Subject: guide robots for our terminals

We run three airport terminals. Passengers stop our staff all day to ask for gates, lifts and baggage belts. We want a self-driving guide and signage robot that comes to them, answers spoken questions and shows the way on a 27 inch portrait touch display. We plan on 100 a year.

The display is the monitor that we already stock: 384 x 644 x 34 mm, 8.5 kg, VESA 100 with M4 threads and two more M4 threads below. Its middle should stand 1.0 to 1.25 m above the floor, so that seated and standing people can both use it. The whole robot should stay under 1.65 m and 60 kg.

It works indoors on polished floors, at walking pace (1 m/s), for six hours on a charge. It climbs 5 degree ramps, crosses sills and cable covers up to 10 mm high, and turns round on the spot between barrier posts 600 mm apart. It must stop by itself for people, walls and the edge of a staircase. It charges itself at a dock, and from a cord when the dock is out of order.

People will lean on it. With its wheels blocked, it must not topple under a steady push at the middle of the screen of 13% of its weight, from any side. The structure must also bear a 150 N shove there and a 200 N kick low on the side.

Staff need an emergency stop within reach. If power fails on a ramp, the robot must not run away, and one person must be able to wheel a dead robot aside.

Our own technicians repair these machines in the terminal. Battery, drive wheels and display must each come off with hand tools, without dismantling the rest.

The designer's answer:

**What the brief comes down to**

The display fixes the proportions. With its lower edge at 802 mm and a lean of 7°, its middle stands 1121 mm up. A push of 13% of the weight there asks for a support line 0.13 x 1121 = 146 mm from the centre of mass, in every direction. The 600 mm barrier gap pulls the other way.

I budget 50 kg. A 5° ramp with 0.5 m/s² of acceleration then needs 50 x (0.855 + 0.5) + 10 N rolling = 78 N. At 1 m/s a 165 mm wheel turns at 116 rpm.

**A small round base under a tall screen**

| Choice | Option | At the brief's limits | Result |
|---|---|---|---|
| Support | Casters alone, in this base | Swivels at x = 132 less 15 trail: 117 mm, 146 needed | Topples |
| | Round base of 540 mm, 30 mm clear of each barrier post | Swivels at 152 less 15: 137 mm | Topples |
| | More ballast | Raises the demanded push with the weight | No gain |
| | Casters plus fixed feet near the skirt | Feet bear at 205 to 210 mm | Chosen |
| Drive | Inline geared motors | 79 mm between chassis wall and tyre; a 150 W unit is about twice as long, and its gears resist pushing | Does not fit |
| | Gearless hub motors | Inside the wheel, roll freely when open | Chosen |
| Ground contact | Rigid drive wheels | Front casters on a 10 mm sill raise the axle 5.5 mm | Tyres lose the floor |
| | Sprung drive wheels, rigid casters | Tyres follow 9 mm down and 12 mm up | Chosen |

The base is 448 mm wide and 446 mm deep over its safety edges. With R120 corners it turns in a circle of about 515 mm, which leaves some 42 mm at each post.

**Feet that wait just above the floor**

Eight feet stand under the skirt, two to a side. They touch nothing on a level floor. With soles 6 mm up, the robot would lean forward by an estimated 8.5° and keep 205 - 397 sin 8.5° = 146 mm of lever, with the centre of mass taken as 397 mm high. That is just the 146 needed. So the front and rear feet wait 4 mm up, and only the side feet 6 mm: at some 5.7° of lean that leaves 205 - 397 sin 5.7° = 166 mm, but sills take more thrust, and the feet rub where a 5° ramp begins, as it rises 74 x tan 5° = 6.5 mm between caster and sole. Sideways, 6 mm over the 210 - 147 = 63 mm from caster to sole allow some 5.5° of lean, which leaves 210 - 397 sin 5.5° = 172 mm.

Plain round feet at the rear would stop a reversing robot at any sill higher than their soles. The rear feet therefore have 45° ramps like the front ones, which reach 4 + 10 = 14 mm. A pip in the floor plate keeps each from turning on its screw.

The side feet hang on two 10 mm beams across the underside. The whole weight on one foot gives 490 N x 72 mm over a section of 12 x 10 mm at the outer screw window: 176 MPa, half the yield strength of S355, and 201 MPa at 57 kg.

**Drive wheels that keep their grip**

- **Torque:** 78 N x 0.0825 m / 2 = 3.2 N m a wheel, against 5 rated and 12 peak.
- **Grip:** the spring is compressed 33 mm at 1.3 N/mm, so it gives 43 N. Through levers of 136 and 74 mm that is 79 N at the tyre; with the wheel unit's own weight, about 110 N. The ramp then needs a friction of 78 / 220 = 0.35, and 0.40 at 57 kg.
- **Bearings:** the full 490 N on one wheel puts 272 N on the outer bearing. An equal side force at the tread adds 490 x 82.5 / 41.5 = 974 N; together that is under half of a 6002's static rating.
- **Shaft:** 490 N x 45 mm bends it at the arm, 70 MPa in C45; the same side force brings it to 198 MPa.
- **Parallel wheels:** a round dowel and a diamond pin place each pivot block in reamed holes of the floor plate.

**Stopping, and being pushed**

The motors brake at about 1.2 m/s², so 1 m/s takes 0.42 m. The floor camera should see a drop 2 m ahead. A lidar, ultrasonic sensors and an upward-looking depth camera cover people and walls; safety edges front and rear cover contact.

When power fails, relays short the motor windings and the wheels drag. A rotary switch at the rear opens that short, so staff can push the robot. Against creeping on a ramp, each wheel needs a spring-applied brake of over 60 x 0.855 x 0.0825 / 2 = 2.1 N m, which staff hold open by a hand lever to push; room for it has to be found. The red stop button sits on the upper back, 1160 mm up.

**A bolted frame with a light skin**

Two steel cheeks join floor plate and deck, with the battery between them. Four posts carry the column and leave a gap for the lidar. A 150 N shove puts 150 x 927 / 230 / 2 = 302 N on each front post's M8 screws. Above the foot blocks, each 20 x 40 upright sees 57 N m, about 23 MPa.

A load-bearing shell would need large tools and would have to come off for every repair. At 100 a year I use profiles and bent sheet for strength, and formed or cut ABS for looks.

| Pieces | Material | Process, and what it asks |
|---|---|---|
| Floor plate 4, deck 3, cheeks 2.5 mm | S235 | Laser, bend, powder coat; slots or play across bends |
| Outriggers; caster brackets | S355 | Laser; drilled in a jig, or bent |
| Trays, cage, cross members, display brackets | DC01 | Laser, bend |
| Swing arms, pivot and foot blocks | 6061-T6 | Milling; few set-ups |
| Motor drums and covers; shafts | 6061-T6; C45 | Turning; bearing seats in one chucking |
| Guide rods; spring seats | Stainless 303; acetal | Turning |
| Uprights; column foot plate | 6063-T6 profile; 5052-H32 | Sawn and drilled; laser and bend |
| Base side shells, hoods, foot tray, cap | ABS 3 mm | Vacuum forming; draft and rounded edges |
| Side, grey and rear panels, top covers | ABS 3 mm | Laser; hot bends where needed |
| Wheel wells | ABS 2 mm | Injection moulding; 1° draft |
| Sensor and rear faces, speaker box, bosses, anti-tip feet | PA12 | Powder printing; no tools for pockets and ribs |

Bought: monitor, battery, stators and magnet rings, tyres, casters rated 40 kg, two-channel servo driver, computers, sensors and switches.

**Cables that let things come apart**

Each motor's leads leave through its hollow shaft and plug into a relay board on the cheek. One trunk with power, Ethernet and the stop loop rises behind the left rear post. The rear face's leads have slack, so it can be laid on the floor before it is unplugged.

**Building and repairing it**

Chassis, board tray, casters and wheel units go together first; then deck, battery, electronics and base shells; then the column with its front and sides, the display, and last the rear covers.

- **Battery:** four screws free the rear face and two thumb screws the clamp. The pack slides out by its handle.
- **Drive wheel:** the top cover slides out with the column in place and the side shell comes off. With the shaft's clamp, the wheel well's two screws and the motor's plugs undone, the motor leaves sideways together with its well, as the floor plate ends inboard of the tyre. The clamp's screws lie 97 mm below the deck's upper face. An opening of 30 x 44 mm above them takes a 4 mm key 110 mm long, which is tilted in through the 75 mm between deck and column. The deck stays strong enough: at full bump the suspension presses it upward with 490 x 74 / 136 = 267 N, 28 mm outside the cheek's head screws. Over 45 mm of width, clear of the opening, that is 267 x 28 / (45 x 3² / 6) = 111 MPa, or 126 at 57 kg, against the 235 MPa at which S235 yields.
- **Display:** with the rear panel off, six M4 screws. The top two rest in open forks, so nobody holds 8.5 kg while finding threads.

**Check against the brief**

| Target | Verdict |
|---|---|
| Under 1.65 m; screen middle 1.0 to 1.25 m | Met: 1473 and 1121 mm |
| Turn between posts 600 mm apart | Met: about 515 mm |
| Under 60 kg | To be weighed: the budget is 50 kg, but a first sum of the pieces gives 54, and the larger pack and the brakes add an estimated 3 |
| 1 m/s, 5° ramp | Torque met, 3.2 of 5 N m (3.6 at 57 kg); grip on polished floors to be tested, also with the front feet rubbing at a ramp's foot; if the tyres slip, they need stiffer springs |
| Six hours | Missed once the wheels have brakes: 25.9 V x 30 Ah x 0.9 / 115 W = 6.1 h when new, but 5.6 h at 125 W, with an estimated 5 W to hold each brake open; no reserve for ageing; at 80% capacity six hours need 6 x 125 / (25.9 x 0.9 x 0.8) = 40 Ah, so a pack about 1.5 kg heavier, whose fit in the cage is to be checked |
| 10 mm sills | To be tested both ways, with a run-up; the feet's ramps reach 14 mm. From a standstill not shown: the thrust at their 45° has to be worked out against the tyres' grip |
| 13% push | To be tested; 166 mm of lever against 146 forwards and rearwards, 172 sideways, and foot height matters |
| 150 N shove, 200 N kick | Frame stresses low under the shove; the kick's path through side shell, lugs and corner stays has yet to be calculated; shells and joints to be tested. A steady 150 N with blocked wheels would still topple it, but the brief asks it to withstand only 13% of its weight |
| Stop for people, walls, stairs | To be tested; backwards only drop sensors see a stair, 171 mm beyond the casters, so the software must keep reversing well below √(2 x 1.2 x 0.171) = 0.64 m/s, which leaves no time to react |
| Answer spoken questions | To be tested in a terminal's noise, with four microphones above the screen and two speakers below it |
| Dock and cord charging | Cord met, with its own socket, 6 A on contacts rated 7 A; finding the dock and charging there to be tested |
| Emergency stop within reach | Met from behind and from the side: 1160 mm up. Missed from the front, where the display hides it: a second button is needed there |
| No runaway without power | Missed until the wheels have brakes: it does not stand on a ramp, but creeps at an estimated 0.1 to 0.2 m/s |
| Wheel a dead robot aside | To be tested; about 10 N expected with the brakes held open |
| Battery, drive and display removable | Battery and display met by layout; drive wheel to be tested, as its clamp's screws are reached with a long key through the deck, past leads that must be pushed aside |

The feet are the main trade: they buy stability in a narrow body and cost sill height.

The wheel brakes, the larger battery and the second stop button are not in the model below yet. It can't be released without them.

design.py (build123d, millimetres) builds the pieces and their assembly, and ends with product, the parts list, where each made piece names the folder of its shop programs. Its other words: bodies: what moves as one, the first standing still; joins: how the copies of a body hold; joints: a tree, each at 0 in the pose drawn; stops: copies that meet at the end of a range; rolls: how it runs on the floor; springs: their two ends; cables: drawn only; order: each copy with the way it comes from, and how far; show: about six seconds of the product at work; along: threaded on before the wire is fixed; yearly: how many are made in a year; spec: the ratings, loads, sizes and flows of such a product; drives: what moves each axis. Part 1 of 5:

FILE: design.py
"""Self-driving guide and signage robot: a two-wheel base, a tapering column and a 27 inch portrait touch display.

The front faces -y, so the robot's left is +x. Plates and shells are built on the robot's own axes; pieces that come several times stand on their own origin.
"""

import functools
import math

from build123d import *


# ---------------------------------------------------------------- skin of the base
WALL = 3  # all outer shells
SEAM = 1
BASE_HALF_W = 224
BASE_HALF_D = 215  # the rear half mirrors the front
BASE_CORNER_R, BASE_CROWN_R = 120, 1000
SKIRT_Z, BEVEL_Z, BASE_TOP = 30, 217, 232
BEVEL_R = 6
FACE_HALF_W = 157
BAR_X, BAR_Z, BAR_W, BAR_L = 128, 134, 17, 132  # light bars
SONAR_Z, SONAR_D, SONAR_PITCH = 174, 16, 22
SONAR_FRONT_X, SONAR_SIDE_ANGLE = 80, 12
EYE_Z, EYE_D = 171, 38  # round window of the floor camera
DEPTH_EYE_Y, DEPTH_EYE_Z, DEPTH_EYE_TILT = -201, 208, 35
FACE_SCREW_X, FACE_SCREW_Z = 53, 59
CORNER_SCREW_Z = 112
SUNK_D, BOSS_HOLE = 10, 12  # the holes in which screws lie: in the two faces, and in the white shells
BUMPER_HALF_W, BUMPER_H, BUMPER_T = 155, 18, 8  # safety edge along the foot of each face
RIB_Z, RIB_T, RIB_WING_X, RIB_CASTER_R = 47, 8, 100, 48.5  # the rib that backs each safety edge
BUTTRESS_X, BUTTRESS_GAP = 140, 1  # the two that back its ends, and bear on the caster brackets

# ---------------------------------------------------------------- skin of the column
TRAY_Z, FOOT_Z, CAP_Z, COLUMN_TOP = 269, 284, 1257, 1284
FOOT_HALF_W, FOOT_HALF_D, FOOT_CORNER_R = 218, 200, 105
TRAY_BEVEL = 8
TAPER, HOOD_DRAFT = 3.5, 3
FRONT_SEAM_Y, REAR_SEAM_Y, BACK_Y = -68, 83, 90
KNEE_Y, KNEE_Z, KNEE_R = -59, 496, 25
LEAN, FRONT_SLOPE, REAR_SLOPE = 6, 45, 50
REAR_HOOD_Z = 644  # where its slope meets the rear seam
EDGE_R, SHOULDER_R = 6, 20
GREY_INSET = 4
GRILLE_W, GRILLE_H, GRILLE_Z = 248, 72, 730
GRILLE_T, GRILLE_HOLE, GRILLE_PITCH = 1.2, 3, 5
SIDE_SCREW_Z, SERVICE_SCREW_Z, SERVICE_D = 675, 869, 18
FOOT_SCREW_Y, FOOT_SCREW_Z = -8, 297

# ---------------------------------------------------------------- display and camera
DISPLAY_W, DISPLAY_H, DISPLAY_EDGE = 384, 644, 14
DISPLAY_Y, DISPLAY_Z, DISPLAY_TILT = -71, 802, 7
SCREEN_W, SCREEN_H = 336, 598
DISPLAY_T, HOUSING_W, HOUSING_FROM, HOUSING_TO = 34, 316, 90, 440
VESA, SUPPORT_V = 100, 115  # VESA 100 with M4, and two lower supports
FORK_RISE = 12  # the two top screws hang in forks of the brackets
CAMERA_L, CAMERA_H, CAMERA_DEEP, CAMERA_RISE = 72, 20, 24, 22
CLIP_W, CLIP_LIP, CLIP_BACK = 42, 8, 28

# ---------------------------------------------------------------- running gear
TYRE_D, TYRE_W, TRACK = 165, 45, 354
AXLE_Z = TYRE_D / 2
ARM_X, ARM_W, PIVOT_Y, PIVOT_Z = 116, 32, -74, 50  # the pivot lies low, so that thrust takes little weight off the casters
DROOP, BUMP = -7, 10  # 9 mm down and 12 mm up at the tyre, which keeps its grip while the casters stand on a 15 mm step
ROD_Y, ROD_D, ROD_RELIEF_D, ROD_RELIEF_W = 62, 10, 6.2, 2
STUD_L, STUD_RELIEF_D, STUD_FLATS, STUD_FLATS_L = 16, 4.6, 4, 5  # the rod's M6 end, with flats to hold it by
E_CLIP_D, E_CLIP_GROOVE_W, E_CLIP_Z = 8, 1.1, -2.8  # groove for DIN 6799
TAIL_UNDER, TAIL_SEAT, TAIL_TOP = 15, 23, 25  # above the pivot
SHANK_D, SHANK_FLATS, CLAMP_GAP = 16, 13, 0.3
CAP_T, CAP_PITCH_X, CAP_PITCH_Y = 6, 18, 30
PIVOT_D, BUSH_D, FORK_GAP, FORK_NEAR, FORK_FAR = 10, 12, 34.2, 10.5, 13
BLOCK_L, BLOCK_TOP, BLOCK_FLOOR, BLOCK_CORNER_R = 30, 61, 37.5, 2
BLOCK_PITCH_X, BLOCK_PITCH_Y, BLOCK_TAP_L, BLOCK_DRILL_L = 45, 18, 14, 17
DOWEL_D, DOWEL_L, DOWEL_REAM_L = 4, 10, 8
DIAMOND_D, DIAMOND_LAND, DIAMOND_W = 3.94, 1, 3  # the diamond pin's head: over its lands, their width, and across; it takes up 0.1 of pitch each way
DIAMOND_SEAT_D, DIAMOND_FIT, DIAMOND_SHANK_L, DIAMOND_SUNK = 5, 0.02, 7.5, 0.2  # its shank is r6 in H7, and is shut in by the floor plate
SPRING_D, SPRING_WIRE, SPRING_COILS, SPRING_FREE = 25, 2.2, 15, 143
SEAT_D, SEAT_T, SEAT_GUIDE_D, SEAT_BORE, SEAT_RECESS_D, SEAT_RECESS_L = 28, 8, 18, ROD_D + 0.2, 18, 3
BUMP_STOP_D, BUMP_STOP_L = 16, 25
CASTER_X, CASTER_Y, CASTER_H, CASTER_D, CASTER_TRAIL = 132, 146, 82, 63, 15  # each wheel swivels 5 clear of all round it
CASTER_PLATE, CASTER_PITCH = 56, 42
SKID_Z, END_SKID_Z, SKID_RAMP_H = 6, 4, 10  # the anti-tip feet's soles above the floor, at the sides and at front and rear, and the rise of the ramps on which they ride onto a sill
SKID_X, FRONT_SKID_Y, REAR_SKID_Y, SIDE_SKID_X, SIDE_SKID_Y = 46, -191, 195, 198, 92  # two feet under each side of the skirt
FRONT_SKID_W, FRONT_SKID_NOSE, FRONT_SKID_HEEL, FRONT_SKID_RAMP = 30, 25, 15, 45
SIDE_SKID_W, SIDE_SKID_L, SIDE_SKID_RAMP = 24, 44, 30
REAR_SKID_NOSE, REAR_SKID_HEEL, SKID_PIP_Y, SKID_PIP_D = 21, 23, 14, 6  # the pip stands in a hole of the floor plate
SKID_LIP_H, SKID_PLAY, SKID_SUNK, HEAD_HOLE_D = 2, 0.3, 5, 11  # lips keep a foot from turning on its screw; the hole takes an M5 button head
OUTRIGGER_T, OUTRIGGER_TIP_W = 10, 24
DROP_LENSES, DROP_TILT = ((-194, 37), (198, 149)), 35  # y and z; they see the floor 89 ahead of the front casters and 171 behind the rear ones, as these trail
DROP_W, DROP_L, DROP_T, DROP_SCREW_VS = 20, 31, 11, (14, 26)

# hub motor, along its own axis: outward from the middle of the tyre
RIM_D, FLANGE_D, RIM_HALF, FLANGE_T = 130, 138, 18, 4
TYRE_STRETCH = 0.025  # it grips the rim with 40 N m
O_RING_CORD, O_RING_GROOVE_D, O_RING_GROOVE_W, O_RING_Z = 1.5, 111.7, 2, -15.8  # squeezed by 21%
KEY_W, KEY_L, KEY_SUNK = 6, 14, 3.5  # DIN 6885 A
MAGNET_RING_D, MAGNET_BORE, MAGNET_FROM, MAGNET_TO = 114, 102, -13, 11
STATOR_D, STATOR_BORE, STATOR_HALF_HUB, POLES, SLOTS = 101, 18, 8, 30, 27
DRUM_FLOOR, DRUM_BACK, HUB_D, HUB_END = 14, 22, 44, 26
COVER_HUB_END, COVER_PCD, COVER_SCREWS = -38, 122, 6
OUTER_BEARING, INNER_BEARING = (15, 32, 9, 20.4), (17, 35, 10, 22.8)  # 6002 and 6003: bore, outside, width, inner ring
RING_FIT, JOURNAL_PLAY = 0.02, 0.01  # N7 seats for the outer rings, which turn; g6 journals, on which the standing inner rings slide
WAVE_GAP, WAVE_H, WAVE_T = 0.7, 1, 0.3  # a wave washer keeps the two bearings against each other
ENCODER_BORE, ENCODER_D, ENCODER_T, ENCODER_PILOT_L = 38, 50, 2, 1
HALL_ANGLES = (-140, -100, -60)  # in every third slot, 120 electrical degrees apart
SEAL_D, SEAL_W = 28, 7
SHAFT_BORE, LEAD_HOLE_Z, LEAD_HOLE_D, LINER_END = 8, -12, 6, -24
SHAFT_END = ARM_X - ARM_W / 2 - 4 - TRACK / 2
FLATS_MID, FLATS_L = ARM_X - TRACK / 2, ARM_W + 0.2
DRUM_TAP_L, DRUM_DRILL_L, DRUM_RELIEF_D = 10, 13, 26
RIB_POCKET_R, RIB_POCKET_D, RIB_POCKET_DEEP = 38, 30, 4

# ---------------------------------------------------------------- chassis
FLOOR_T, PLATE_T, SHEET_T, THIN_T = 4, 3, 2.5, 1.5
FLOOR_Z = 29
FLOOR_TOP = FLOOR_Z + FLOOR_T
DECK_Z = 191
DECK_TOP = DECK_Z + PLATE_T
LIP_Y = 204  # outer face of the floor plate's front lip
DECK_EAR_Y, DECK_EAR_FROM, DECK_EAR_TO, DECK_EAR_SCREW_X = 187, 96, 147, 138  # the deck's rear ears
RELEASE_X, RELEASE_Z, RELEASE_W, RELEASE_L, RELEASE_COLLAR_D = -114, 163, 28, 60, 34  # the release switch stands in the right one
EAR_X, EAR_Y, EAR_W = 88, 202, 20  # the floor plate's rear ears, beside the battery's way out
CHEEK_X, CHEEK_HALF_L = 73, 202
CHEEK_OUT, CHEEK_FOOT_X = CHEEK_X + SHEET_T, CHEEK_X - 13
OUTRIGGER_Z = FLOOR_Z - OUTRIGGER_T
BRACKET_HALF_W, BRACKET_TOP, BRACKET_BOLT_Y, BRACKET_BOLT_Z = 35, 138, 47, 108  # its screws lie low, where the caster's load pulls the ears off the cheek
GROMMET_Y, GROMMET_Z, GROMMET_HOLE = 14, 170, 20  # the hole passes the motor cable's plugs
WELL_IN, WELL_OUT, WELL_R, WELL_Y, WELL_Z, WELL_T, WELL_DRAFT, WELL_FOOT_H = 147, 209, 93, -4, 93, 2, 1, 10  # it stands ahead of the axle, as the tyre swings forward while it rises
WELL_NOTCH_HALF_W, WELL_NOTCH_H, WELL_NOTCH_R, SHUT_OFF = 30, 92, 28, 3  # the last is the angle at which the mould's halves shut on each other there
BATTERY_W, BATTERY_L, BATTERY_H = 132, 220, 85
HANDLE_X, HANDLE_W, HANDLE_H, HANDLE_REACH, HANDLE_T = -50, 12, 65, 45, 8
CAGE_Z, CAGE_HALF_L, CAGE_RIM, CAGE_SCREW_Y = 40.5, 140, 24, 125
CAGE_MOUTH_Y, CAGE_RAMP, CAGE_FLARE = 174, 20, 12  # the angles of its lead-ins
CAGE_TOP = CAGE_Z + SHEET_T
CLAMP_W, CLAMP_LIP, CLAMP_PLAY, PAD_W, PAD_H = 70, 16, 0.6, 60, 40
FOAM_T, FOAM_GAP = 3, 2  # pads and gasket are squeezed by a third
SHELF_Z, SHELF_HALF_L, SHELF_PLAY, SHELF_REST_Y = 134, 160, 0.5, 140  # the board tray has that play at each cheek
STAY_R, STAY_ROOT_W, STAY_TIP_W = 107, 54, 20  # the deck's corner stays; their outer face from the corner's centre
POST_TAP_L, POST_DRILL_L = 20, 24
POST_X, POST_YS, POST_D, SPIGOT_D, SPIGOT_L = 110, (-100, 130), 24, 11, 2.5
LIDAR_Y, LIDAR_D, PILLAR_L, SPACER_L = -145, 76, 25, 35
TRUNK_X, TRUNK_Y, TRUNK_D, TRUNK_GROMMET_HOLE = 120, 154, 22, 18
COVER_Z, COVER_SPLIT_X = BASE_TOP - WALL, POST_X - POST_D / 2 - 1
BOARD_T, STANDOFF_L = 1.6, 8
BOARD_Z = DECK_Z + STANDOFF_L
POWER_Y, POWER_W, POWER_L, PLUG_WINDOW_Y, SWITCH_PLUG_X = 146, 150, 100, 166, 22
HATCH_HALF_W, HATCH_Y = 65, 173  # a ledge of the rear face covers the fuses
CONTROL_Y, CONTROL_W, CONTROL_L = -22, 130, 60
BRAKE_Y, BRAKE_Z, BRAKE_W, BRAKE_L = -54, 152, 64, 56
COIL_X, COIL_Y, COIL_HOLE = 110, -38, 14  # where each brake board's coil and release leads pass the deck
BOARD_HOLE_IN, BOARD_HOLE_D, BOARD_CORNER_R = 5, 3.2, 3
LIGHT_W, LIGHT_L, LIGHT_PITCH, LIGHT_DEPTH = 18, 154, 144, 13
CONTACT_X, CONTACT_Z, CONTACT_W, CONTACT_H, CONTACT_T = 36, 85, 56, 16, 2
PANEL_X, PANEL_Z, PANEL_POCKET_D, PANEL_SUNK = 52, 135, 30, 5  # power switch and charge socket, with the docking camera between them
EYE_BRACKET_T, EYE_PLUG_SIZE = 2, (14, 8)
FLOOR_EYE_Y, FLOOR_EYE_Z, FLOOR_EYE_TILT = -195, 174.5, 15
DOCK_EYE_DEPTH, DOCK_EYE_PITCH, DOCK_EYE_FLANGE_T = 21, 52, 2

# ---------------------------------------------------------------- column frame
FOOT_PLATE_Z, FOOT_PLATE_T, FOOT_BEND_R, TAB_INSET = TRAY_Z + WALL, 5, 6.5, 16
FOOT_TOP = FOOT_PLATE_Z + FOOT_PLATE_T
REAR_SCREW_X, FRONT_SCREW_X = 60, 90
UPRIGHT_X, UPRIGHT_Y, UPRIGHT_W, UPRIGHT_D, UPRIGHT_TOP = 120, 47, 20, 40, 1250  # 20 x 40 profile, slot 6
UPRIGHT_OUT, UPRIGHT_FRONT, UPRIGHT_BACK = UPRIGHT_X + UPRIGHT_W / 2, UPRIGHT_Y - UPRIGHT_D / 2, UPRIGHT_Y + UPRIGHT_D / 2
SLOT_YS = (UPRIGHT_Y - 10, UPRIGHT_Y + 10)
GUSSET_T, GUSSET_HALF_L, GUSSET_H, GUSSET_TOE, GUSSET_FOOT = 10.5, 66, 90, 24, 54
GUSSET_TAP_L, GUSSET_DRILL_L = 14, 17
GUSSET_BOLTS = [(-10, 18), (10, 76)]  # along y and z from the middle of its foot
CROSS_ZS, CROSS_H, CROSS_SCREW_X = (690, 960, 1228), 30, 70
CARRIER_FROM, CARRIER_TO, CARRIER_SCREW_ZS = 330, 654, (355, 625)
COMPUTER_Z, ROUTER_Z = 415, 598  # 83 between the two rows' sockets, for the plugs
UNIT_FLANGE, UNIT_FLANGE_T, CABLE_LANE_X, CABLE_LANE_Y = 16, 2, 90, 78
WEDGE_SCREW_ZS = (915, 1160)
TIE_X, TIE_Z, TIE_W = 152, 1146, 24  # a tab of each display bracket holds the side panel's rear edge
GREY_SCREW_ZS, FLANGE_GAP = (825, 1220), 0.4  # behind the display; the side panels' front flanges slide in behind the grey panel
WIDE_HOLE_D, LARGE_WASHER_D, LARGE_WASHER_T = 5.5, 12, 1  # the M4 screws of the display and of the panels at the back have 0.75 of play all round
SPEAKER_X, SPEAKER_PITCH, BAFFLE_DEPTH, EAR_DZ = 72, 46, 10, 47
BOSS_FLOOR, BOSS_PLAY, BOSS_RIM = 4.5, 0.4, 1.2  # each boss has a spigot in its shell's hole
FAN_Z, FAN_PITCH, FAN_T, STOP_Z, STOP_HOLE, STOP_TRAVEL = 1060, 50, 15, 1160, 22.3, 4  # 60 mm fan; IEC 60947 hole for the stop button and the release switch
WINDOW_HALF_W, WINDOW_FROM, WINDOW_TO = 136, 850, 1200  # in the grey panel, behind the display

LEAD_IN = 0.5  # chamfer at the mouths of bores, forks and seats
ADJUST = 2.5  # length of a slot beyond its width, where screw holes lie across bends
CLEARANCE = {3: 3.4, 4: 4.5, 5: 5.5, 6: 6.6, 8: 9}
PITCH = {3: 0.5, 4: 0.7, 5: 0.8, 6: 1, 8: 1.25}
CLINCH = {4: (5.4, 7.9, 2), 5: (6.4, 8.7, 2), 6: (8.7, 11, 4)}  # shank, body, height
STANDOFF = {3: 4.2, 4: 7.1}

SIDES = (1, -1)  # left, right
UP, DOWN, FRONT, BACK, LEFT, RIGHT = (0, 0, 1), (0, 0, -1), (0, -1, 0), (0, 1, 0), (1, 0, 0), (-1, 0, 0)
STANDING, HANGING = (Align.CENTER, Align.CENTER, Align.MIN), (Align.CENTER, Align.CENTER, Align.MAX)


# ================================================================ helpers
def sin(degrees):
    return math.sin(math.radians(degrees))


def cos(degrees):
    return math.cos(math.radians(degrees))


def tan(degrees):
    return math.tan(math.radians(degrees))


def spot(point, way=UP, across=None):
    """A place at point whose z runs along way, and whose x runs across."""
    return Plane(origin=point, x_dir=across, z_dir=way).location


def upright_spot(point, way):
    """A place on a wall: z out of it, x level, y upward."""
    return spot(point, way, Vector(UP).cross(Vector(way)))


def way_of(place):
    return Plane(place).z_dir


def sunk(places, depth):
    return [at * Pos(0, 0, -depth) for at in places]


def behind(places, depth):
    """The same places on the far side of a wall, facing the other way."""
    return [at * Rot(180, 0, 0) for at in sunk(places, depth)]


def grid(place, across, along):
    return [place * Pos(u * across / 2, v * along / 2, 0) for u in SIDES for v in SIDES]


def pair(place, across):
    return [place * Pos(u * across / 2, 0, 0) for u in SIDES]


def on(frames, places):
    return [frame * at for frame in frames for at in places]


def drill(places, d, depth):
    """Holes into the piece that is being built, along -z of each place."""
    with Locations(*places):
        Cylinder(d / 2, depth, align=HANGING, mode=Mode.SUBTRACT)


def slots(places, d, depth):
    """Screw holes that are longer along x of each place."""
    for at in places:
        pad(Plane(at), oblong(d + ADJUST, d), -depth, 0, Mode.SUBTRACT)


def lead_in(places, d):
    """Chamfers the mouths of holes."""
    with Locations(*places):
        Cone(d / 2 - LEAD_IN, d / 2 + LEAD_IN, 2 * LEAD_IN, align=HANGING, mode=Mode.SUBTRACT)


def notch(middle, width, floor, top):
    """Section of a slot that is open at the top, with chamfered lips."""
    half = width / 2
    return outline(*((middle + u, v) for u, v in mirrored((half, floor), (half, top - LEAD_IN), (half + 2 * LEAD_IN, top + LEAD_IN))))


def block(x0, x1, y0, y1, z0, z1, mode=Mode.ADD):
    with Locations(((x0 + x1) / 2, (y0 + y1) / 2, (z0 + z1) / 2)):
        Box(abs(x1 - x0), abs(y1 - y0), abs(z1 - z0), mode=mode)


def outline(*corners):
    """A polygon; a corner with a third number is rounded by that radius."""
    points = [corner[:2] for corner in corners]
    if sum(a[0] * b[1] - a[1] * b[0] for a, b in zip(points, points[1:] + points[:1])) < 0:
        points.reverse()
    with BuildSketch() as shape:
        Polygon(*points, align=None)
        for x, y, radius in (corner for corner in corners if len(corner) > 2):
            fillet(shape.vertices().sort_by_distance((x, y, 0))[0], radius)
    return shape.sketch


def mirrored(*half):
    """The corners of a half outline, and their images across x = 0."""
    return [*half, *((-x, *rest) for x, *rest in reversed(half))]


def strip(t, r, *points):
    """Section of bent sheet: one face runs through the points, the sheet lies t to its left, and r is the inside radius."""
    points = [Vector(*p) for p in points]
    ways = [(b - a).normalized() for a, b in zip(points, points[1:])]
    lefts = [Vector(-w.Y, w.X) for w in ways]
    near, far = [tuple(points[0])[:2]], [tuple(points[0] + lefts[0] * t)[:2]]
    for k, p in enumerate(points[1:-1]):
        inward = ways[k].cross(ways[k + 1]).Z > 0
        q = p + (lefts[k] + lefts[k + 1]) * (t / (1 + lefts[k].dot(lefts[k + 1])))
        near.append((p.X, p.Y, r + t if inward else r))
        far.append((q.X, q.Y, r if inward else r + t))
    return outline(*near, tuple(points[-1])[:2], tuple(points[-1] + lefts[-1] * t)[:2], *reversed(far))


def pad(plane, sketch, start, end, mode=Mode.ADD):
    """Extrudes a sketch that lies on plane, from start to end along the plane's normal."""
    extrude(plane.offset(start) * sketch, end - start, dir=plane.z_dir, mode=mode)


def turned(*corners, mode=Mode.ADD):
    """Revolves corners (radius, z) about z."""
    revolve(Plane.XZ * outline(*corners), Axis.Z, mode=mode)


def ring(bore, outside, z0, z1, mode=Mode.ADD):
    turned((bore / 2, z0), (outside / 2, z0), (outside / 2, z1), (bore / 2, z1), mode=mode)


def oblong(length, width, angle=0):
    with BuildSketch() as shape:
        SlotOverall(length, width, rotation=angle)
    return shape.sketch


def rounded(width, height, radius, x=0, y=0):
    with BuildSketch() as shape, Locations((x, y)):
        RectangleRounded(width, height, radius)
    return shape.sketch


def hexagon(across_flats):
    with BuildSketch() as shape:
        RegularPolygon(across_flats / 2, 6, major_radius=False)
    return shape.sketch


SIDE_VIEW = Plane.YZ  # sketches in (y, z), extruded along +x
FRONT_VIEW = Plane.XZ  # sketches in (x, z), extruded along -y


# ================================================================ the skins
def corner_centre():
    """Centre of the base's corner radius, which touches both crowned sides."""
    side, end = Vector(BASE_HALF_W - BASE_CROWN_R, 0), Vector(0, BASE_HALF_D - BASE_CROWN_R)
    chord = end - side
    rise = math.sqrt((BASE_CROWN_R - BASE_CORNER_R) ** 2 - chord.length**2 / 4)
    return (side + end) / 2 + Vector(-chord.Y, chord.X).normalized() * rise


CORNER = corner_centre()


def base_plan(inset):
    side, end = Vector(BASE_HALF_W - BASE_CROWN_R, 0), Vector(0, BASE_HALF_D - BASE_CROWN_R)
    p, q = (centre + (CORNER - centre).normalized() * (BASE_CROWN_R - inset) for centre in (side, end))
    ends = [(p.X, -p.Y), (p.X, p.Y), (q.X, q.Y), (-q.X, q.Y), (-p.X, p.Y), (-p.X, -p.Y), (-q.X, -q.Y), (q.X, -q.Y)]
    with BuildSketch() as plan:
        with BuildLine():
            for k in range(8):
                RadiusArc(ends[k - 1], ends[k], inset - (BASE_CROWN_R if k % 2 else BASE_CORNER_R))
        make_face()
    return plan.sketch


@functools.cache
def base_skin(inset, past=0):
    """The base as one solid, inset from its skin and run on past its two open ends."""
    bevel_z = BEVEL_Z - inset * tan(22.5)
    with BuildPart() as skin:
        pad(Plane.XY, base_plan(inset), SKIRT_Z - past, BASE_TOP + past)
        chamfer(skin.edges().group_by(Axis.Z)[-1], BASE_TOP + past - bevel_z)
        fillet(skin.edges().filter_by_position(Axis.Z, bevel_z - 0.1, bevel_z + 0.1), BEVEL_R - inset)
    return skin.part


def on_corner(sx, sy, angle, z, radius=BASE_CORNER_R):
    """A place on a corner of the base, angle degrees round from its side."""
    way = Vector(sx * cos(angle), sy * sin(angle))
    return upright_spot(Vector(sx * CORNER.X, sy * CORNER.Y, z) + way * radius, way)


def on_face(x, z):
    """A place on the base's crowned front."""
    way = Vector(x, -math.sqrt(BASE_CROWN_R**2 - x**2)) / BASE_CROWN_R
    return upright_spot(Vector(0, BASE_CROWN_R - BASE_HALF_D, z) + way * BASE_CROWN_R, way)


def inside_side(sx, y, z, way):
    """A place on the inner face of a side shell: x outward, z up or down."""
    radius = BASE_CROWN_R - WALL
    out = Vector(sx * math.sqrt(radius**2 - y**2), y) / radius
    return spot(Vector(sx * (BASE_HALF_W - BASE_CROWN_R), 0, z) + out * radius, way, out)


def half_width(z):
    return FOOT_HALF_W - (z - FOOT_Z) * tan(TAPER)


def hood_plan(seam_y, inset):
    """Plan of a hood at the column's foot; its sides draw in from the seam, and run on behind it."""
    way = math.copysign(1, seam_y)
    side = FOOT_HALF_W - inset
    nose = FOOT_HALF_D - inset
    return outline(*mirrored((side + 45 * tan(HOOD_DRAFT), seam_y - way * 45), (side - (nose - abs(seam_y)) * tan(HOOD_DRAFT), way * nose, FOOT_CORNER_R - inset)))


GREY = upright_spot((0, KNEE_Y, KNEE_Z), (0, -cos(LEAN), sin(LEAN)))  # outer face of the grey panel above the knee
APRON = upright_spot((0, KNEE_Y, KNEE_Z), (0, -sin(FRONT_SLOPE), cos(FRONT_SLOPE)))  # and below it
FRONT_ROOF = APRON * Pos(0, 0, -WALL)
REAR_ROOF = upright_spot((0, REAR_SEAM_Y, REAR_HOOD_Z), (0, sin(REAR_SLOPE), cos(REAR_SLOPE)))


def up_grey(z):
    """How far above the knee, along the grey panel, the height z lies."""
    return (z - KNEE_Z) / cos(LEAN)


def grey_y(z, depth=0):
    return KNEE_Y + (z - KNEE_Z) * tan(LEAN) + depth / cos(LEAN)


def hood_cone(seam_y, inset, roof, past=0):
    """The tapering column in front of a seam or behind it, under a sloping roof."""
    with BuildPart() as cone:
        foot = hood_plan(seam_y, inset / cos(TAPER) - past * tan(TAPER))
        extrude(Plane.XY.offset(FOOT_Z - past) * foot, 480, dir=UP, taper=TAPER)
        split(bisect_by=roof, keep=Keep.BOTTOM)
    return cone.part


@functools.cache
def hood_skin(seam_y, inset, past=0):
    roof = Plane(FRONT_ROOF if seam_y < 0 else REAR_ROOF).offset(-inset)
    with BuildPart() as skin:
        add(hood_cone(seam_y, inset, roof, past))
        fillet(skin.faces().filter_by(roof)[0].edges().sort_by(Axis.Z)[:-1], EDGE_R - inset)
    return skin.part


def foot_plan(inset):
    side, nose = FOOT_HALF_W - inset, FOOT_HALF_D - inset
    front, rear = (side - (nose - abs(y)) * tan(HOOD_DRAFT) for y in (FRONT_SEAM_Y, REAR_SEAM_Y))
    radius, blend = FOOT_CORNER_R - inset, 200 - inset
    return outline(*mirrored((front, -nose, radius), (side, FRONT_SEAM_Y, blend), (side, REAR_SEAM_Y, blend), (rear, nose, radius)))


@functools.cache
def tray_skin(inset, past=0):
    flare = math.degrees(math.atan(TRAY_BEVEL / (FOOT_Z - TRAY_Z)))
    with BuildPart() as skin:
        rim = foot_plan(inset / cos(flare) - past * tan(flare))
        extrude(Plane.XY.offset(FOOT_Z + past) * rim, FOOT_Z + past - TRAY_Z - inset, dir=DOWN, taper=flare)
        fillet(skin.edges().group_by(Axis.Z)[0], 8 - inset)
    return skin.part


@functools.cache
def cap_skin(inset, past=0):
    low, high = CAP_Z - past, COLUMN_TOP - inset
    with BuildPart() as skin:
        pad(FRONT_VIEW, outline(*mirrored((half_width(low) - inset, low), (half_width(high) - inset, high, SHOULDER_R - inset))), -BACK_Y - 10, 0)
        back = [(BACK_Y - inset - (z - CAP_Z) * tan(TAPER), z) for z in (low - 1, high + 1)]
        front = [(grey_y(z, inset), z) for z in (high + 1, low - 1)]
        pad(SIDE_VIEW, outline(*back, *front), -FOOT_HALF_W, FOOT_HALF_W, Mode.INTERSECT)
        ends = skin.faces().sort_by(Axis.Y)
        fillet([e for face in (ends[0], ends[-1]) for e in face.edges().sort_by(Axis.Z)[1:]], EDGE_R - inset)
    return skin.part


# ================================================================ where things stand
HOME = Location()
HALF_TURN = [HOME, Rot(0, 0, 180)]
CORNERS = [(sx, sy) for sx in SIDES for sy in (-1, 1)]

WHEELS = [spot((s * TRACK / 2, 0, AXLE_Z), (s, 0, 0), (0, s, 0)) for s in SIDES]
ARMS = [Pos(s * ARM_X, PIVOT_Y, PIVOT_Z) for s in SIDES]
PIVOT_BLOCKS = [Pos(s * ARM_X, PIVOT_Y, FLOOR_TOP) * turn for s, turn in zip(SIDES, HALF_TURN)]
CAPS = [Pos(s * ARM_X, 0, AXLE_Z + SHANK_FLATS / 2) for s in SIDES]
RODS = [Pos(s * ARM_X, ROD_Y, DECK_Z) for s in SIDES]
CASTERS = [Pos(sx * CASTER_X, sy * CASTER_Y, 0) for sx, sy in CORNERS]
CASTER_BRACKETS = [Pos(0, sy * CASTER_Y, 0) * HALF_TURN[sx < 0] for sx, sy in CORNERS]
WELLS = [Pos(0, WELL_Y, 0) * turn for turn in HALF_TURN]
COVER_HOLES = [Rot(0, 0, k * 360 / COVER_SCREWS) * spot((COVER_PCD / 2, 0, -RIM_HALF - FLANGE_T), DOWN) for k in range(COVER_SCREWS)]
JACKING_HOLES = [Rot(0, 0, 180 / COVER_SCREWS) * at for at in COVER_HOLES[::COVER_SCREWS // 2]]  # two of the cover's screws lift it off in these
RIB_POCKETS = [Rot(0, 0, (k + 0.5) * 360 / COVER_SCREWS) * spot((RIB_POCKET_R, 0, DRUM_FLOOR), DOWN) for k in range(COVER_SCREWS)]

ROD_LEVER = ROD_Y - PIVOT_Y
WASHER_D, WASHER_T = 24, 2
DROOP_Z = PIVOT_Z + TAIL_UNDER / cos(DROOP) + (ROD_LEVER + WASHER_D / 2) * tan(DROOP)  # top of the washer on which the tail lands
BUMP_Z = PIVOT_Z + TAIL_SEAT / cos(BUMP) + (ROD_LEVER + BUMP_STOP_D / 2) * tan(BUMP)  # foot of the bump stop
ROD_L, ROD_THREAD_L = round(DECK_Z - DROOP_Z, 1), 13
SEAT_L = round(DECK_Z - BUMP_Z - BUMP_STOP_L, 1)
SPRING_FITTED = DECK_Z - SEAT_T - PIVOT_Z - TAIL_SEAT

# screws of the left cheek; the right one is the same piece, turned round
CHEEK_FOOT_HOLES = [spot((CHEEK_FOOT_X, y, FLOOR_Z), DOWN) for y in (-165, PIVOT_Y, -PIVOT_Y, 165)]
CHEEK_END_HOLES = [CHEEK_FOOT_HOLES[0], CHEEK_FOOT_HOLES[-1]]  # the two between them take the outriggers' screws
CHEEK_HEAD_HOLES = [Pos(CHEEK_X + 15, y, DECK_TOP) for y in (-135, -100, 0, 100, 135)]
BRACKET_HOLES = [spot((CHEEK_OUT + SHEET_T, s * BRACKET_BOLT_Y, BRACKET_BOLT_Z), LEFT, BACK) for s in SIDES]
CHEEK_BRACKET_HOLES = [Pos(0, s * CASTER_Y, 0) * at for s in SIDES for at in BRACKET_HOLES]
CHEEK_SHELF_HOLES = [spot((CHEEK_OUT, s * 100, SHELF_Z + 14), LEFT) for s in SIDES]
CHEEK_RESTS = [spot((CHEEK_OUT, y, SHELF_Z - STANDOFF[3] / 2), RIGHT) for y in (-SHELF_REST_Y, 0, SHELF_REST_Y)]  # the board tray slides in on them
CHEEK_GROMMET = spot((CHEEK_OUT, GROMMET_Y, GROMMET_Z), LEFT)
DECK_GROMMETS = [Pos(s * COIL_X, s * COIL_Y, DECK_TOP) for s in SIDES]
BRAKE_BOARD = spot((CHEEK_X + STANDOFF_L, BRAKE_Y, BRAKE_Z), LEFT, BACK)
BRAKE_HOLES = grid(Pos(0, 0, BOARD_T), BRAKE_W - 2 * BOARD_HOLE_IN, BRAKE_L - 2 * BOARD_HOLE_IN)
WELL_HOLES = [spot((WELL_IN - 8, s * 45, FLOOR_Z), DOWN) for s in SIDES]


def both(places):
    return on(HALF_TURN, places)


CASTER_HOLES = grid(spot((0, 0, CASTER_H - SHEET_T), DOWN, LEFT), CASTER_PITCH, CASTER_PITCH)
BLOCK_HOLES = grid(spot((0, 0, -FLOOR_T), DOWN, LEFT), BLOCK_PITCH_X, BLOCK_PITCH_Y)
BLOCK_DOWELS = pair(spot((0, 0, -FLOOR_T), DOWN, LEFT), BLOCK_PITCH_X)  # the round dowel on the wheel's side, then the diamond pin
CAP_HOLES = grid(Pos(0, 0, CAP_T), CAP_PITCH_X, CAP_PITCH_Y)
CAGE_HOLES = grid(spot((0, 0, FLOOR_Z), DOWN, LEFT), 84, 2 * CAGE_SCREW_Y)
CLAMP_Y = BATTERY_L / 2 + FOAM_GAP
CLAMP_HOLES = pair(Pos(0, CAGE_SCREW_Y, CAGE_TOP + SHEET_T), 50)
BATTERY_PAD = upright_spot((0, CLAMP_Y, CAGE_TOP + BATTERY_H / 2), FRONT)
DROP_SENSORS = [upright_spot((sx * CHEEK_OUT, *DROP_LENSES[sy > 0]), (sx, 0, 0)) * Rot(0, 0, sx * sy * DROP_TILT) for sx, sy in CORNERS]
DROP_HOLES = [spot((0, v, -SHEET_T), DOWN) for v in DROP_SCREW_VS]
DROP_SCREWS = on(DROP_SENSORS, DROP_HOLES)
FRONT_SKIDS, REAR_SKIDS = (pair(spot((0, y, FLOOR_Z), DOWN, LEFT), 2 * SKID_X) for y in (FRONT_SKID_Y, REAR_SKID_Y))
REAR_SKID_PIPS = on(REAR_SKIDS, [Pos(0, SKID_PIP_Y, 0)])
# screws of the front outrigger; the rear one is the same piece, turned round
OUTRIGGER_HOLES = pair(spot((0, PIVOT_Y, OUTRIGGER_Z), DOWN, LEFT), 2 * CHEEK_FOOT_X)
OUTRIGGER_TIPS = pair(spot((0, -SIDE_SKID_Y, OUTRIGGER_Z), DOWN, LEFT), 2 * SIDE_SKID_X)
OUTRIGGER_WINDOWS = on(pair(HOME, 2 * ARM_X), pair(spot((0, PIVOT_Y - BLOCK_PITCH_Y / 2, OUTRIGGER_Z), DOWN, LEFT), BLOCK_PITCH_X))  # for the pivot blocks' front screws
SIDE_SKIDS = both(OUTRIGGER_TIPS)

NAVIGATOR, NAVIGATOR_SIZE = Pos(0, -100, SHELF_Z + THIN_T), (110, 100, 35)
DRIVER, DRIVER_SIZE = Pos(0, 105, SHELF_Z + THIN_T), (130, 97, 31)


def flange_holes(size):
    """The screws in the mounting flanges at a boxed unit's two ends."""
    across = (size[0] / 2 - 8, 8 - size[0] / 2) if size[0] > 100 else (0,)
    return [Pos(x, s * (size[1] / 2 + UNIT_FLANGE - 6), UNIT_FLANGE_T) for x in across for s in SIDES]


def underside_holes(size, wall):
    """The four screws that hold a boxed unit on a sheet."""
    return grid(spot((0, 0, -wall), DOWN, LEFT), size[0] - 20, size[1] - 20)


POSTS = [Pos(s * POST_X, y, DECK_TOP) for s in SIDES for y in POST_YS]
POST_L = FOOT_PLATE_Z - DECK_TOP
PILLARS = [Pos(x, LIDAR_Y + y, DECK_TOP) for x, y in ((47, -15), (-47, -15), (0, 46))]
PLATFORM_Z = DECK_TOP + PILLAR_L
LIDAR = Pos(0, LIDAR_Y, PLATFORM_Z + PLATE_T)
LIDAR_HOLES = grid(spot((0, 0, -PLATE_T), DOWN, LEFT), 42, 42)
SPACERS = [Pos(s * x, y, DECK_TOP) for s in SIDES for x, y in ((142, -146), (142, 146), (75, -172), (62, -128), (85, 172))]
RESTS = pair(Pos(0, 0, DECK_TOP), 388)  # spacers without a screw, on which the side covers lie level
POWER_BOARD, CONTROL_BOARD = Pos(0, POWER_Y, BOARD_Z), Pos(0, CONTROL_Y, BOARD_Z)
POWER_HOLES = grid(Pos(0, 0, BOARD_T), POWER_W - 2 * BOARD_HOLE_IN, POWER_L - 2 * BOARD_HOLE_IN) + [Pos(0, s * (POWER_L / 2 - BOARD_HOLE_IN), BOARD_T) for s in SIDES]
CONTROL_HOLES = grid(Pos(0, 0, BOARD_T), CONTROL_W - 2 * BOARD_HOLE_IN, CONTROL_L - 2 * BOARD_HOLE_IN)
BOARD_HOLES = [POWER_BOARD * at for at in POWER_HOLES] + [CONTROL_BOARD * at for at in CONTROL_HOLES]
LIGHT_HOLES = [spot((0, s * LIGHT_PITCH / 2, 0), DOWN) for s in SIDES]

# shells of the base
LUG_REACH = 24  # from the shell to its screw, which lies inside the bevel
SHELL_LUGS = [inside_side(s, y, DECK_Z, UP) for s in SIDES for y in (-75, 75)]
SHELL_INSERTS = [at * Pos(-LUG_REACH, 0, 0) for at in SHELL_LUGS]
SHELL_SCREWS = sunk(SHELL_INSERTS, -PLATE_T)
STAYS = [on_corner(sx, sy, 45, CORNER_SCREW_Z, STAY_R) for sx, sy in CORNERS]
SIDE_SONARS = [on_corner(sx, sy, SONAR_SIDE_ANGLE, SONAR_Z) for sx, sy in CORNERS]
FRONT_SONARS = [on_face(s * SONAR_FRONT_X, SONAR_Z) for s in SIDES]
BARS = [on_corner(s, -1, math.degrees(math.acos((BAR_X - CORNER.X) / BASE_CORNER_R)), BAR_Z) for s in SIDES]
LIGHT_BOARDS = sunk(BARS, LIGHT_DEPTH + BOARD_T)
FLOOR_WINDOW, DOCK_WINDOW = on_face(0, EYE_Z), Rot(0, 0, 180) * on_face(0, PANEL_Z)
DEPTH_EYE = upright_spot((0, DEPTH_EYE_Y, DEPTH_EYE_Z), (0, -cos(DEPTH_EYE_TILT), sin(DEPTH_EYE_TILT)))
DEPTH_EYE_SIZE = (60, 17, 12)
FLOOR_CAMERA = upright_spot((0, FLOOR_EYE_Y, FLOOR_EYE_Z), (0, -cos(FLOOR_EYE_TILT), -sin(FLOOR_EYE_TILT)))
DOCK_CAMERA = DOCK_WINDOW * Pos(0, 0, -DOCK_EYE_DEPTH)
DOCK_EYE_HOLES = behind(pair(DOCK_CAMERA, DOCK_EYE_PITCH), 0)
EYE_BRACKET_HOLES = behind(pair(FLOOR_CAMERA * Pos(0, -28, 0), 38), EYE_BRACKET_T)
EYE_HOLES = behind(pair(DEPTH_EYE, 36), DEPTH_EYE_SIZE[2] + EYE_BRACKET_T) + behind(pair(FLOOR_CAMERA, 18), EYE_BRACKET_T)
EYE_PLUGS = behind([DEPTH_EYE], DEPTH_EYE_SIZE[2]) + behind([FLOOR_CAMERA * Pos(0, -8, 0)], 0)
FACE_LIP_HOLES = pair(upright_spot((0, -LIP_Y, FACE_SCREW_Z), FRONT), 2 * FACE_SCREW_X)
REAR_LIP_HOLES = pair(upright_spot((0, DECK_EAR_Y, DECK_Z - 16), BACK), 2 * DECK_EAR_SCREW_X)
RELEASE = upright_spot((RELEASE_X, DECK_EAR_Y, RELEASE_Z), BACK)
FACE_LUGS = pair(Pos(0, -188, DECK_Z), 100) + pair(Pos(0, -172, DECK_Z), 2 * (BUTTRESS_X + 2))
REAR_EAR_HOLES = pair(upright_spot((0, EAR_Y, FACE_SCREW_Z), BACK), 2 * EAR_X)
CONTACTS = [Rot(0, 0, 180) * on_face(-s * CONTACT_X, CONTACT_Z) * Pos(0, 0, -1) for s in SIDES]
CONTACT_WALL = 5
CONTACT_LUGS = behind(CONTACTS, CONTACT_WALL + 3.2)  # between a nut and a locknut
POWER_SWITCH, CHARGE_SOCKET = (Rot(0, 0, 180) * on_face(-s * PANEL_X, PANEL_Z) * Pos(0, 0, -PANEL_SUNK) for s in SIDES)
BUMPER_LEAD = on_face(20, SKIRT_Z + BUMPER_H / 2)
BUMPER_BEND = BUMPER_LEAD * Pos(0, 0, -7.6)  # where its lead turns up, through the rib

# column frame
TAB_X, TAB_Y = FOOT_HALF_W - TAB_INSET, FOOT_HALF_D - TAB_INSET
SIDE_TABS = [upright_spot((s * TAB_X, FOOT_SCREW_Y, FOOT_SCREW_Z), (s, 0, 0)) for s in SIDES]
REAR_TABS, FRONT_TABS = (pair(upright_spot((0, s * TAB_Y, FOOT_SCREW_Z), (0, s, 0)), 2 * x) for s, x in zip(SIDES, (REAR_SCREW_X, FRONT_SCREW_X)))
UPRIGHTS = [Pos(s * UPRIGHT_X, UPRIGHT_Y, FOOT_TOP) for s in SIDES]
GUSSETS = [Pos(s * (UPRIGHT_OUT + GUSSET_T / 2), UPRIGHT_Y, FOOT_TOP) for s in SIDES]
CORE_SCREWS = [spot((s * UPRIGHT_X, y, FOOT_PLATE_Z), DOWN) for s in SIDES for y in SLOT_YS]
GUSSET_FOOT_SCREWS = [at * spot((0, s * GUSSET_FOOT, -FOOT_PLATE_T), DOWN) for at in GUSSETS for s in SIDES]
TRAY_SCREWS = [spot((sx * 160, y, TRAY_Z), DOWN) for sx in SIDES for y in (-90, 115)]


def outer_slot(s, y, z):
    return upright_spot((s * UPRIGHT_OUT, y, z), (s, 0, 0))


GUSSET_SLOTS = [outer_slot(s, UPRIGHT_Y + y, FOOT_TOP + z) for s in SIDES for y, z in GUSSET_BOLTS]
SIDE_SLOTS, SERVICE_SLOTS = ([outer_slot(s, SLOT_YS[0], z) for s in SIDES] for z in (SIDE_SCREW_Z, SERVICE_SCREW_Z))
WEDGE_SLOTS = [outer_slot(s, SLOT_YS[1], z) for s in SIDES for z in WEDGE_SCREW_ZS]
CARRIER_SLOTS = [upright_spot((s * UPRIGHT_X, UPRIGHT_FRONT, z), FRONT) for s in SIDES for z in CARRIER_SCREW_ZS]

SPEAKER_SLOTS = [upright_spot((s * UPRIGHT_X, UPRIGHT_FRONT, GRILLE_Z + v * EAR_DZ), FRONT) for s in SIDES for v in SIDES]
LOWER_GREY_SLOTS, UPPER_GREY_SLOTS = ([upright_spot((s * UPRIGHT_X, UPRIGHT_FRONT, z), FRONT) for s in SIDES] for z in GREY_SCREW_ZS)
GREY_SLOTS = LOWER_GREY_SLOTS + UPPER_GREY_SLOTS
CROSS_MEMBERS = [Pos(0, UPRIGHT_BACK, z) for z in CROSS_ZS]
CROSS_FEET = pair(upright_spot((0, 0, 0), BACK), 2 * UPRIGHT_X)
CROSS_CROWN = pair(upright_spot((0, BACK_Y - UPRIGHT_BACK, 0), BACK), 2 * CROSS_SCREW_X)
CROSS_SLOTS = [at * foot for at in CROSS_MEMBERS for foot in CROSS_FEET]
REAR_PANEL_SCREWS = [at * crown for at in CROSS_MEMBERS for crown in CROSS_CROWN]
TIES = [upright_spot((s * TIE_X, BACK_Y, TIE_Z), BACK) for s in SIDES]
SHEET_SLOTS = WEDGE_SLOTS + CARRIER_SLOTS + CROSS_SLOTS
LOCATED_SLOTS = SIDE_SLOTS + SERVICE_SLOTS + GREY_SLOTS + SPEAKER_SLOTS + SHEET_SLOTS  # here the screw's tip stands in a hole of the upright
CAP_BOSSES = [Pos(s * UPRIGHT_X, SLOT_YS[1], UPRIGHT_TOP) for s in SIDES]

COMPUTER, COMPUTER_SIZE = upright_spot((-17, UPRIGHT_FRONT, COMPUTER_Z), BACK), (170, 120, 52)
ROUTER, ROUTER_SIZE = upright_spot((-64, UPRIGHT_FRONT, ROUTER_Z), BACK), (84, 60, 24)
AMPLIFIER, AMPLIFIER_SIZE = upright_spot((12, UPRIGHT_FRONT, ROUTER_Z), BACK), (60, 60, 24)
CONVERTER, CONVERTER_SIZE = upright_spot((77, UPRIGHT_FRONT, ROUTER_Z), BACK), (56, 60, 22)
TERMINAL, TERMINAL_SIZE = upright_spot((90, UPRIGHT_FRONT, COMPUTER_Z), BACK), (30, 100, 44)
COLUMN_UNITS = ((COMPUTER, COMPUTER_SIZE), (ROUTER, ROUTER_SIZE), (AMPLIFIER, AMPLIFIER_SIZE), (CONVERTER, CONVERTER_SIZE), (TERMINAL, TERMINAL_SIZE))
CARRIER_HOLES = [at * hole for at, size in COLUMN_UNITS for hole in flange_holes(size)]  # reached from the back

GRILLE = GREY * Pos(0, up_grey(GRILLE_Z), 0)
SPEAKERS = pair(GRILLE * Pos(0, 0, -BAFFLE_DEPTH), 2 * SPEAKER_X)
SPEAKER_HOLES = grid(HOME, SPEAKER_PITCH, SPEAKER_PITCH)
FAN = upright_spot((0, BACK_Y, FAN_Z), BACK)
STOP_BUTTON = upright_spot((0, BACK_Y, STOP_Z), BACK)
ANTENNAS = pair(upright_spot((0, BACK_Y - WALL, 800), FRONT), 124)
CABLE_CLIPS = [upright_spot((CABLE_LANE_X, BACK_Y - WALL - SHEET_T, z), FRONT) for z in CROSS_ZS[:2]]

DISPLAY = upright_spot((0, DISPLAY_Y, DISPLAY_Z), (0, -cos(DISPLAY_TILT), sin(DISPLAY_TILT)))  # middle of its lower front edge
VESA_VS = (SUPPORT_V, (DISPLAY_H - VESA) / 2, (DISPLAY_H + VESA) / 2)
VESA_HOLES = [spot((s * VESA / 2, v, -DISPLAY_T), DOWN, LEFT) for s in SIDES for v in VESA_VS]
CLIP = DISPLAY * Pos(0, DISPLAY_H, -DISPLAY_EDGE / 2)  # middle of the display's top
CLIP_HOLES = pair(spot((0, -20, -DISPLAY_EDGE / 2 - WALL), DOWN, LEFT), 26)
CAMERA = CLIP * Pos(0, CAMERA_RISE, 0)
CAMERA_SCREW = spot((0, WALL + 1, 0), FRONT)


# ================================================================ chassis
def floor_blank():
    """It ends inside the wheels, so that a motor comes out sideways with its well."""
    lip, tail, tip, ear = LIP_Y - 2 * FLOOR_T, EAR_Y - 2 * FLOOR_T, WELL_IN + WELL_T, EAR_X + EAR_W / 2
    spine, wing, neck = CASTER_X - 55, CASTER_Y - 56, CHEEK_X - 2  # clear of the casters' swing, and of the front drop sensors' sight
    half = [(neck, -lip, 2), (neck, 16 - lip, 5), (spine, 26 - lip, 5), (spine, -wing, 15), (tip, -wing, 3), (tip, wing, 3), (spine, wing, 15), (spine, tail - 26, 15),
            (ear, tail - 4, 4), (ear, tail), (SKID_X + 18, tail, 5), (SKID_X + 6, REAR_SKID_Y + 9, 5)]
    with BuildPart() as plate:
        pad(Plane.XY, outline(*mirrored(*half)), FLOOR_Z, FLOOR_TOP)
        pad(SIDE_VIEW, strip(FLOOR_T, FLOOR_T, (-LIP_Y, FACE_SCREW_Z + 11), (-LIP_Y, FLOOR_Z), (-lip + 5, FLOOR_Z)), -68, 68)
        for s in SIDES:
            pad(SIDE_VIEW, strip(FLOOR_T, FLOOR_T, (tail - 1, FLOOR_Z), (EAR_Y, FLOOR_Z), (EAR_Y, FACE_SCREW_Z + 11)), s * (ear - EAR_W), s * ear)
        drill(on(WELLS, WELL_HOLES) + CAGE_HOLES, CLEARANCE[4], FLOOR_T)
        drill(both(CHEEK_FOOT_HOLES) + on(PIVOT_BLOCKS, BLOCK_HOLES), CLEARANCE[5], FLOOR_T)
        drill(FACE_LIP_HOLES + REAR_EAR_HOLES, CLINCH[4][0], FLOOR_T)
        drill(REAR_SKID_PIPS, SKID_PIP_D + 2 * SKID_PLAY, FLOOR_T)
    return plate.part


def make_floor_plate():
    """Four holes for the dowels and diamond pins, reamed in one jig, keep the two wheels parallel. The anti-tip feet's holes are tapped in the same jig."""
    with BuildPart() as plate:
        add(floor_blank())
        drill(on(PIVOT_BLOCKS, BLOCK_DOWELS), DOWEL_D, FLOOR_T)
        drill(FRONT_SKIDS + REAR_SKIDS, 5, FLOOR_T)
    return plate.part


def outrigger_blank():
    """Its waist passes between the tyre and the caster's swing."""
    tip, near, far = SIDE_SKID_X + SIDE_SKID_W / 2, OUTRIGGER_TIP_W / 2 - SIDE_SKID_Y, -OUTRIGGER_TIP_W / 2 - SIDE_SKID_Y
    root, waist, swing = PIVOT_Y + 10, PIVOT_Y + 3, 52 - CASTER_Y
    half = [(CHEEK_FOOT_X + 10, root, 5), (CHEEK_FOOT_X + 20, waist, 5), (WELL_IN, waist, 5), (WELL_IN + 15, near, 5), (tip, near, 3), (tip, far, 3),
            (CASTER_X + 38, far, 5), (CASTER_X + 18, swing, 15), (CASTER_X - 18, swing, 15), (CASTER_X - 38, far, 5)]
    with BuildPart() as bar:
        pad(Plane.XY, outline(*mirrored(*half)), OUTRIGGER_Z, FLOOR_Z)
    return bar.part


def make_outrigger():
    """A beam right across the underside, which carries the weight from both cheeks out to a side anti-tip foot."""
    with BuildPart() as bar:
        add(outrigger_blank())
        drill(OUTRIGGER_HOLES, CLEARANCE[5], OUTRIGGER_T)
        drill(OUTRIGGER_WINDOWS, HEAD_HOLE_D, OUTRIGGER_T)
        drill(OUTRIGGER_TIPS, 5, OUTRIGGER_T)
    return bar.part


def skid_bore(high):
    """Sinks the screw into the sole of the anti-tip foot that is being built."""
    sole = [Pos(0, 0, high)]
    drill(sole, HEAD_HOLE_D, SKID_SUNK)
    drill(sole, CLEARANCE[5], high)


def make_front_anti_tip_foot():
    """Built sole up, nose toward +y. Its lip lies in front of the floor plate's bend."""
    high, half, run = FLOOR_Z - END_SKID_Z, FRONT_SKID_W / 2, SKID_RAMP_H / tan(FRONT_SKID_RAMP)
    nose, heel, lip, bend_r = FRONT_SKID_NOSE, -FRONT_SKID_HEEL, LIP_Y + FRONT_SKID_Y, 2 * FLOOR_T
    with BuildPart() as foot:
        block(-half, half, lip - bend_r, lip, -SKID_LIP_H, 0)
        drill([spot((half, lip - bend_r, -bend_r), LEFT)], 2 * (bend_r + SKID_PLAY), FRONT_SKID_W)
        side = outline((heel, 0), (nose, 0), (nose, high - SKID_RAMP_H, 2), (nose - run, high, 2), (heel + run, high, 2), (heel, high - SKID_RAMP_H, 2))
        pad(SIDE_VIEW, side, -half, half)
        skid_bore(high)
    return foot.part


def make_rear_anti_tip_foot():
    """Built sole up, nose toward -y. Its heel follows the rear casters so closely that it comes down on top of a sill, and slides off."""
    high, half = FLOOR_Z - END_SKID_Z, FRONT_SKID_W / 2
    nose, heel, ramp_end = -REAR_SKID_NOSE, REAR_SKID_HEEL, SKID_RAMP_H / tan(FRONT_SKID_RAMP) - REAR_SKID_NOSE
    with BuildPart() as foot:
        pad(SIDE_VIEW, outline((heel, 0), (nose, 0), (nose, high - SKID_RAMP_H, 2), (ramp_end, high, 2), (heel, high, 2)), -half, half)
        with Locations((0, SKID_PIP_Y, 0)):
            Cylinder(SKID_PIP_D / 2, SKID_LIP_H, align=HANGING)
        skid_bore(high)
    return foot.part


def make_side_anti_tip_foot():
    """Built sole up: a runner with a ramp at each end. Its two lips straddle the outrigger's tip."""
    high, half, end, groove = OUTRIGGER_Z - SKID_Z, SIDE_SKID_W / 2, SIDE_SKID_L / 2, OUTRIGGER_TIP_W + 2 * SKID_PLAY
    with BuildPart() as foot:
        side = mirrored((groove / 2 + 4, -SKID_LIP_H), (end, 0), (end, high - SKID_RAMP_H, 2), (end - SKID_RAMP_H / tan(SIDE_SKID_RAMP), high, 2))
        pad(SIDE_VIEW, outline(*side), -half, half)
        pad(SIDE_VIEW, Rot(0, 0, 180) * notch(0, groove, 0, SKID_LIP_H), -half, half, Mode.SUBTRACT)
        skid_bore(high)
    return foot.part


def make_cheek():
    head, shoulder, foot = 150, 156, CHEEK_HALF_L - 12
    with BuildPart() as cheek:
        section = strip(SHEET_T, SHEET_T, (CHEEK_X - 22, FLOOR_TOP), (CHEEK_OUT, FLOOR_TOP), (CHEEK_OUT, DECK_Z - SHEET_T), (CHEEK_X + 25, DECK_Z - SHEET_T))
        pad(FRONT_VIEW, section, -CHEEK_HALF_L, CHEEK_HALF_L)
        side = mirrored((foot, SKIRT_Z), (foot, FLOOR_TOP + 10, 3), (CHEEK_HALF_L, FLOOR_TOP + 22, 5), (CHEEK_HALF_L, shoulder, 5), (foot + 1, shoulder + 10, 3),
                        (foot + 1, DECK_Z - 12, 5), (head, DECK_Z - 12, 3), (head, DECK_TOP))
        pad(SIDE_VIEW, outline(*side), 0, BASE_HALF_W, Mode.INTERSECT)
        pad(SIDE_VIEW, rounded(130, 60, 12, 0, 88), CHEEK_X, CHEEK_OUT, Mode.SUBTRACT)  # air for the battery
        drill(sunk(CHEEK_FOOT_HOLES, FLOOR_T) + sunk(CHEEK_HEAD_HOLES, PLATE_T), CLINCH[5][0], SHEET_T)
        drill(sunk(CHEEK_BRACKET_HOLES, SHEET_T), CLINCH[6][0], SHEET_T)
        drill(CHEEK_SHELF_HOLES, CLEARANCE[4], SHEET_T)
        drill([CHEEK_GROMMET], GROMMET_HOLE, SHEET_T)
        drill(behind(CHEEK_RESTS, 0), STANDOFF[3], SHEET_T)
        drill([turn * at for turn, screws in zip(HALF_TURN, (DROP_SCREWS[:4], DROP_SCREWS[4:])) for at in screws], CLEARANCE[3], SHEET_T)  # for either side
        drill(sunk(on([BRAKE_BOARD], BRAKE_HOLES), BOARD_T + STANDOFF_L - SHEET_T), STANDOFF[3], SHEET_T)
    return cheek.part


def make_caster_bracket():
    """The round hole in one ear places it on the cheek; the slot in the other takes up the bends' scatter."""
    root, tip, top, half = CHEEK_OUT + 2 * SHEET_T, CASTER_X + 30, BRACKET_TOP, BRACKET_HALF_W
    with BuildPart() as bracket:
        pad(SIDE_VIEW, strip(SHEET_T, SHEET_T, (-half, top), (-half, CASTER_H), (half, CASTER_H), (half, top)), root, tip)
        web = outline((root, CASTER_H - 1), (tip, CASTER_H - 1), (tip, CASTER_H + 16, 3), (root + 20, top, 5), (root, top))
        pad(FRONT_VIEW, web, -half, half, Mode.INTERSECT)
        ear = BRACKET_BOLT_Y + 9
        pad(Plane.XY, strip(SHEET_T, SHEET_T, (CHEEK_OUT, ear), (CHEEK_OUT, half - SHEET_T), (root + 5, half - SHEET_T)), CASTER_H + 16, top)
        pad(Plane.XY, strip(SHEET_T, SHEET_T, (root + 5, SHEET_T - half), (CHEEK_OUT, SHEET_T - half), (CHEEK_OUT, -ear)), CASTER_H + 16, top)
        drill(BRACKET_HOLES[:1], CLEARANCE[6], SHEET_T)
        slots(BRACKET_HOLES[1:], CLEARANCE[6], SHEET_T)
        drill([Pos(CASTER_X, 0, SHEET_T) * at for at in CASTER_HOLES], CLINCH[5][0], SHEET_T)
    return bracket.part
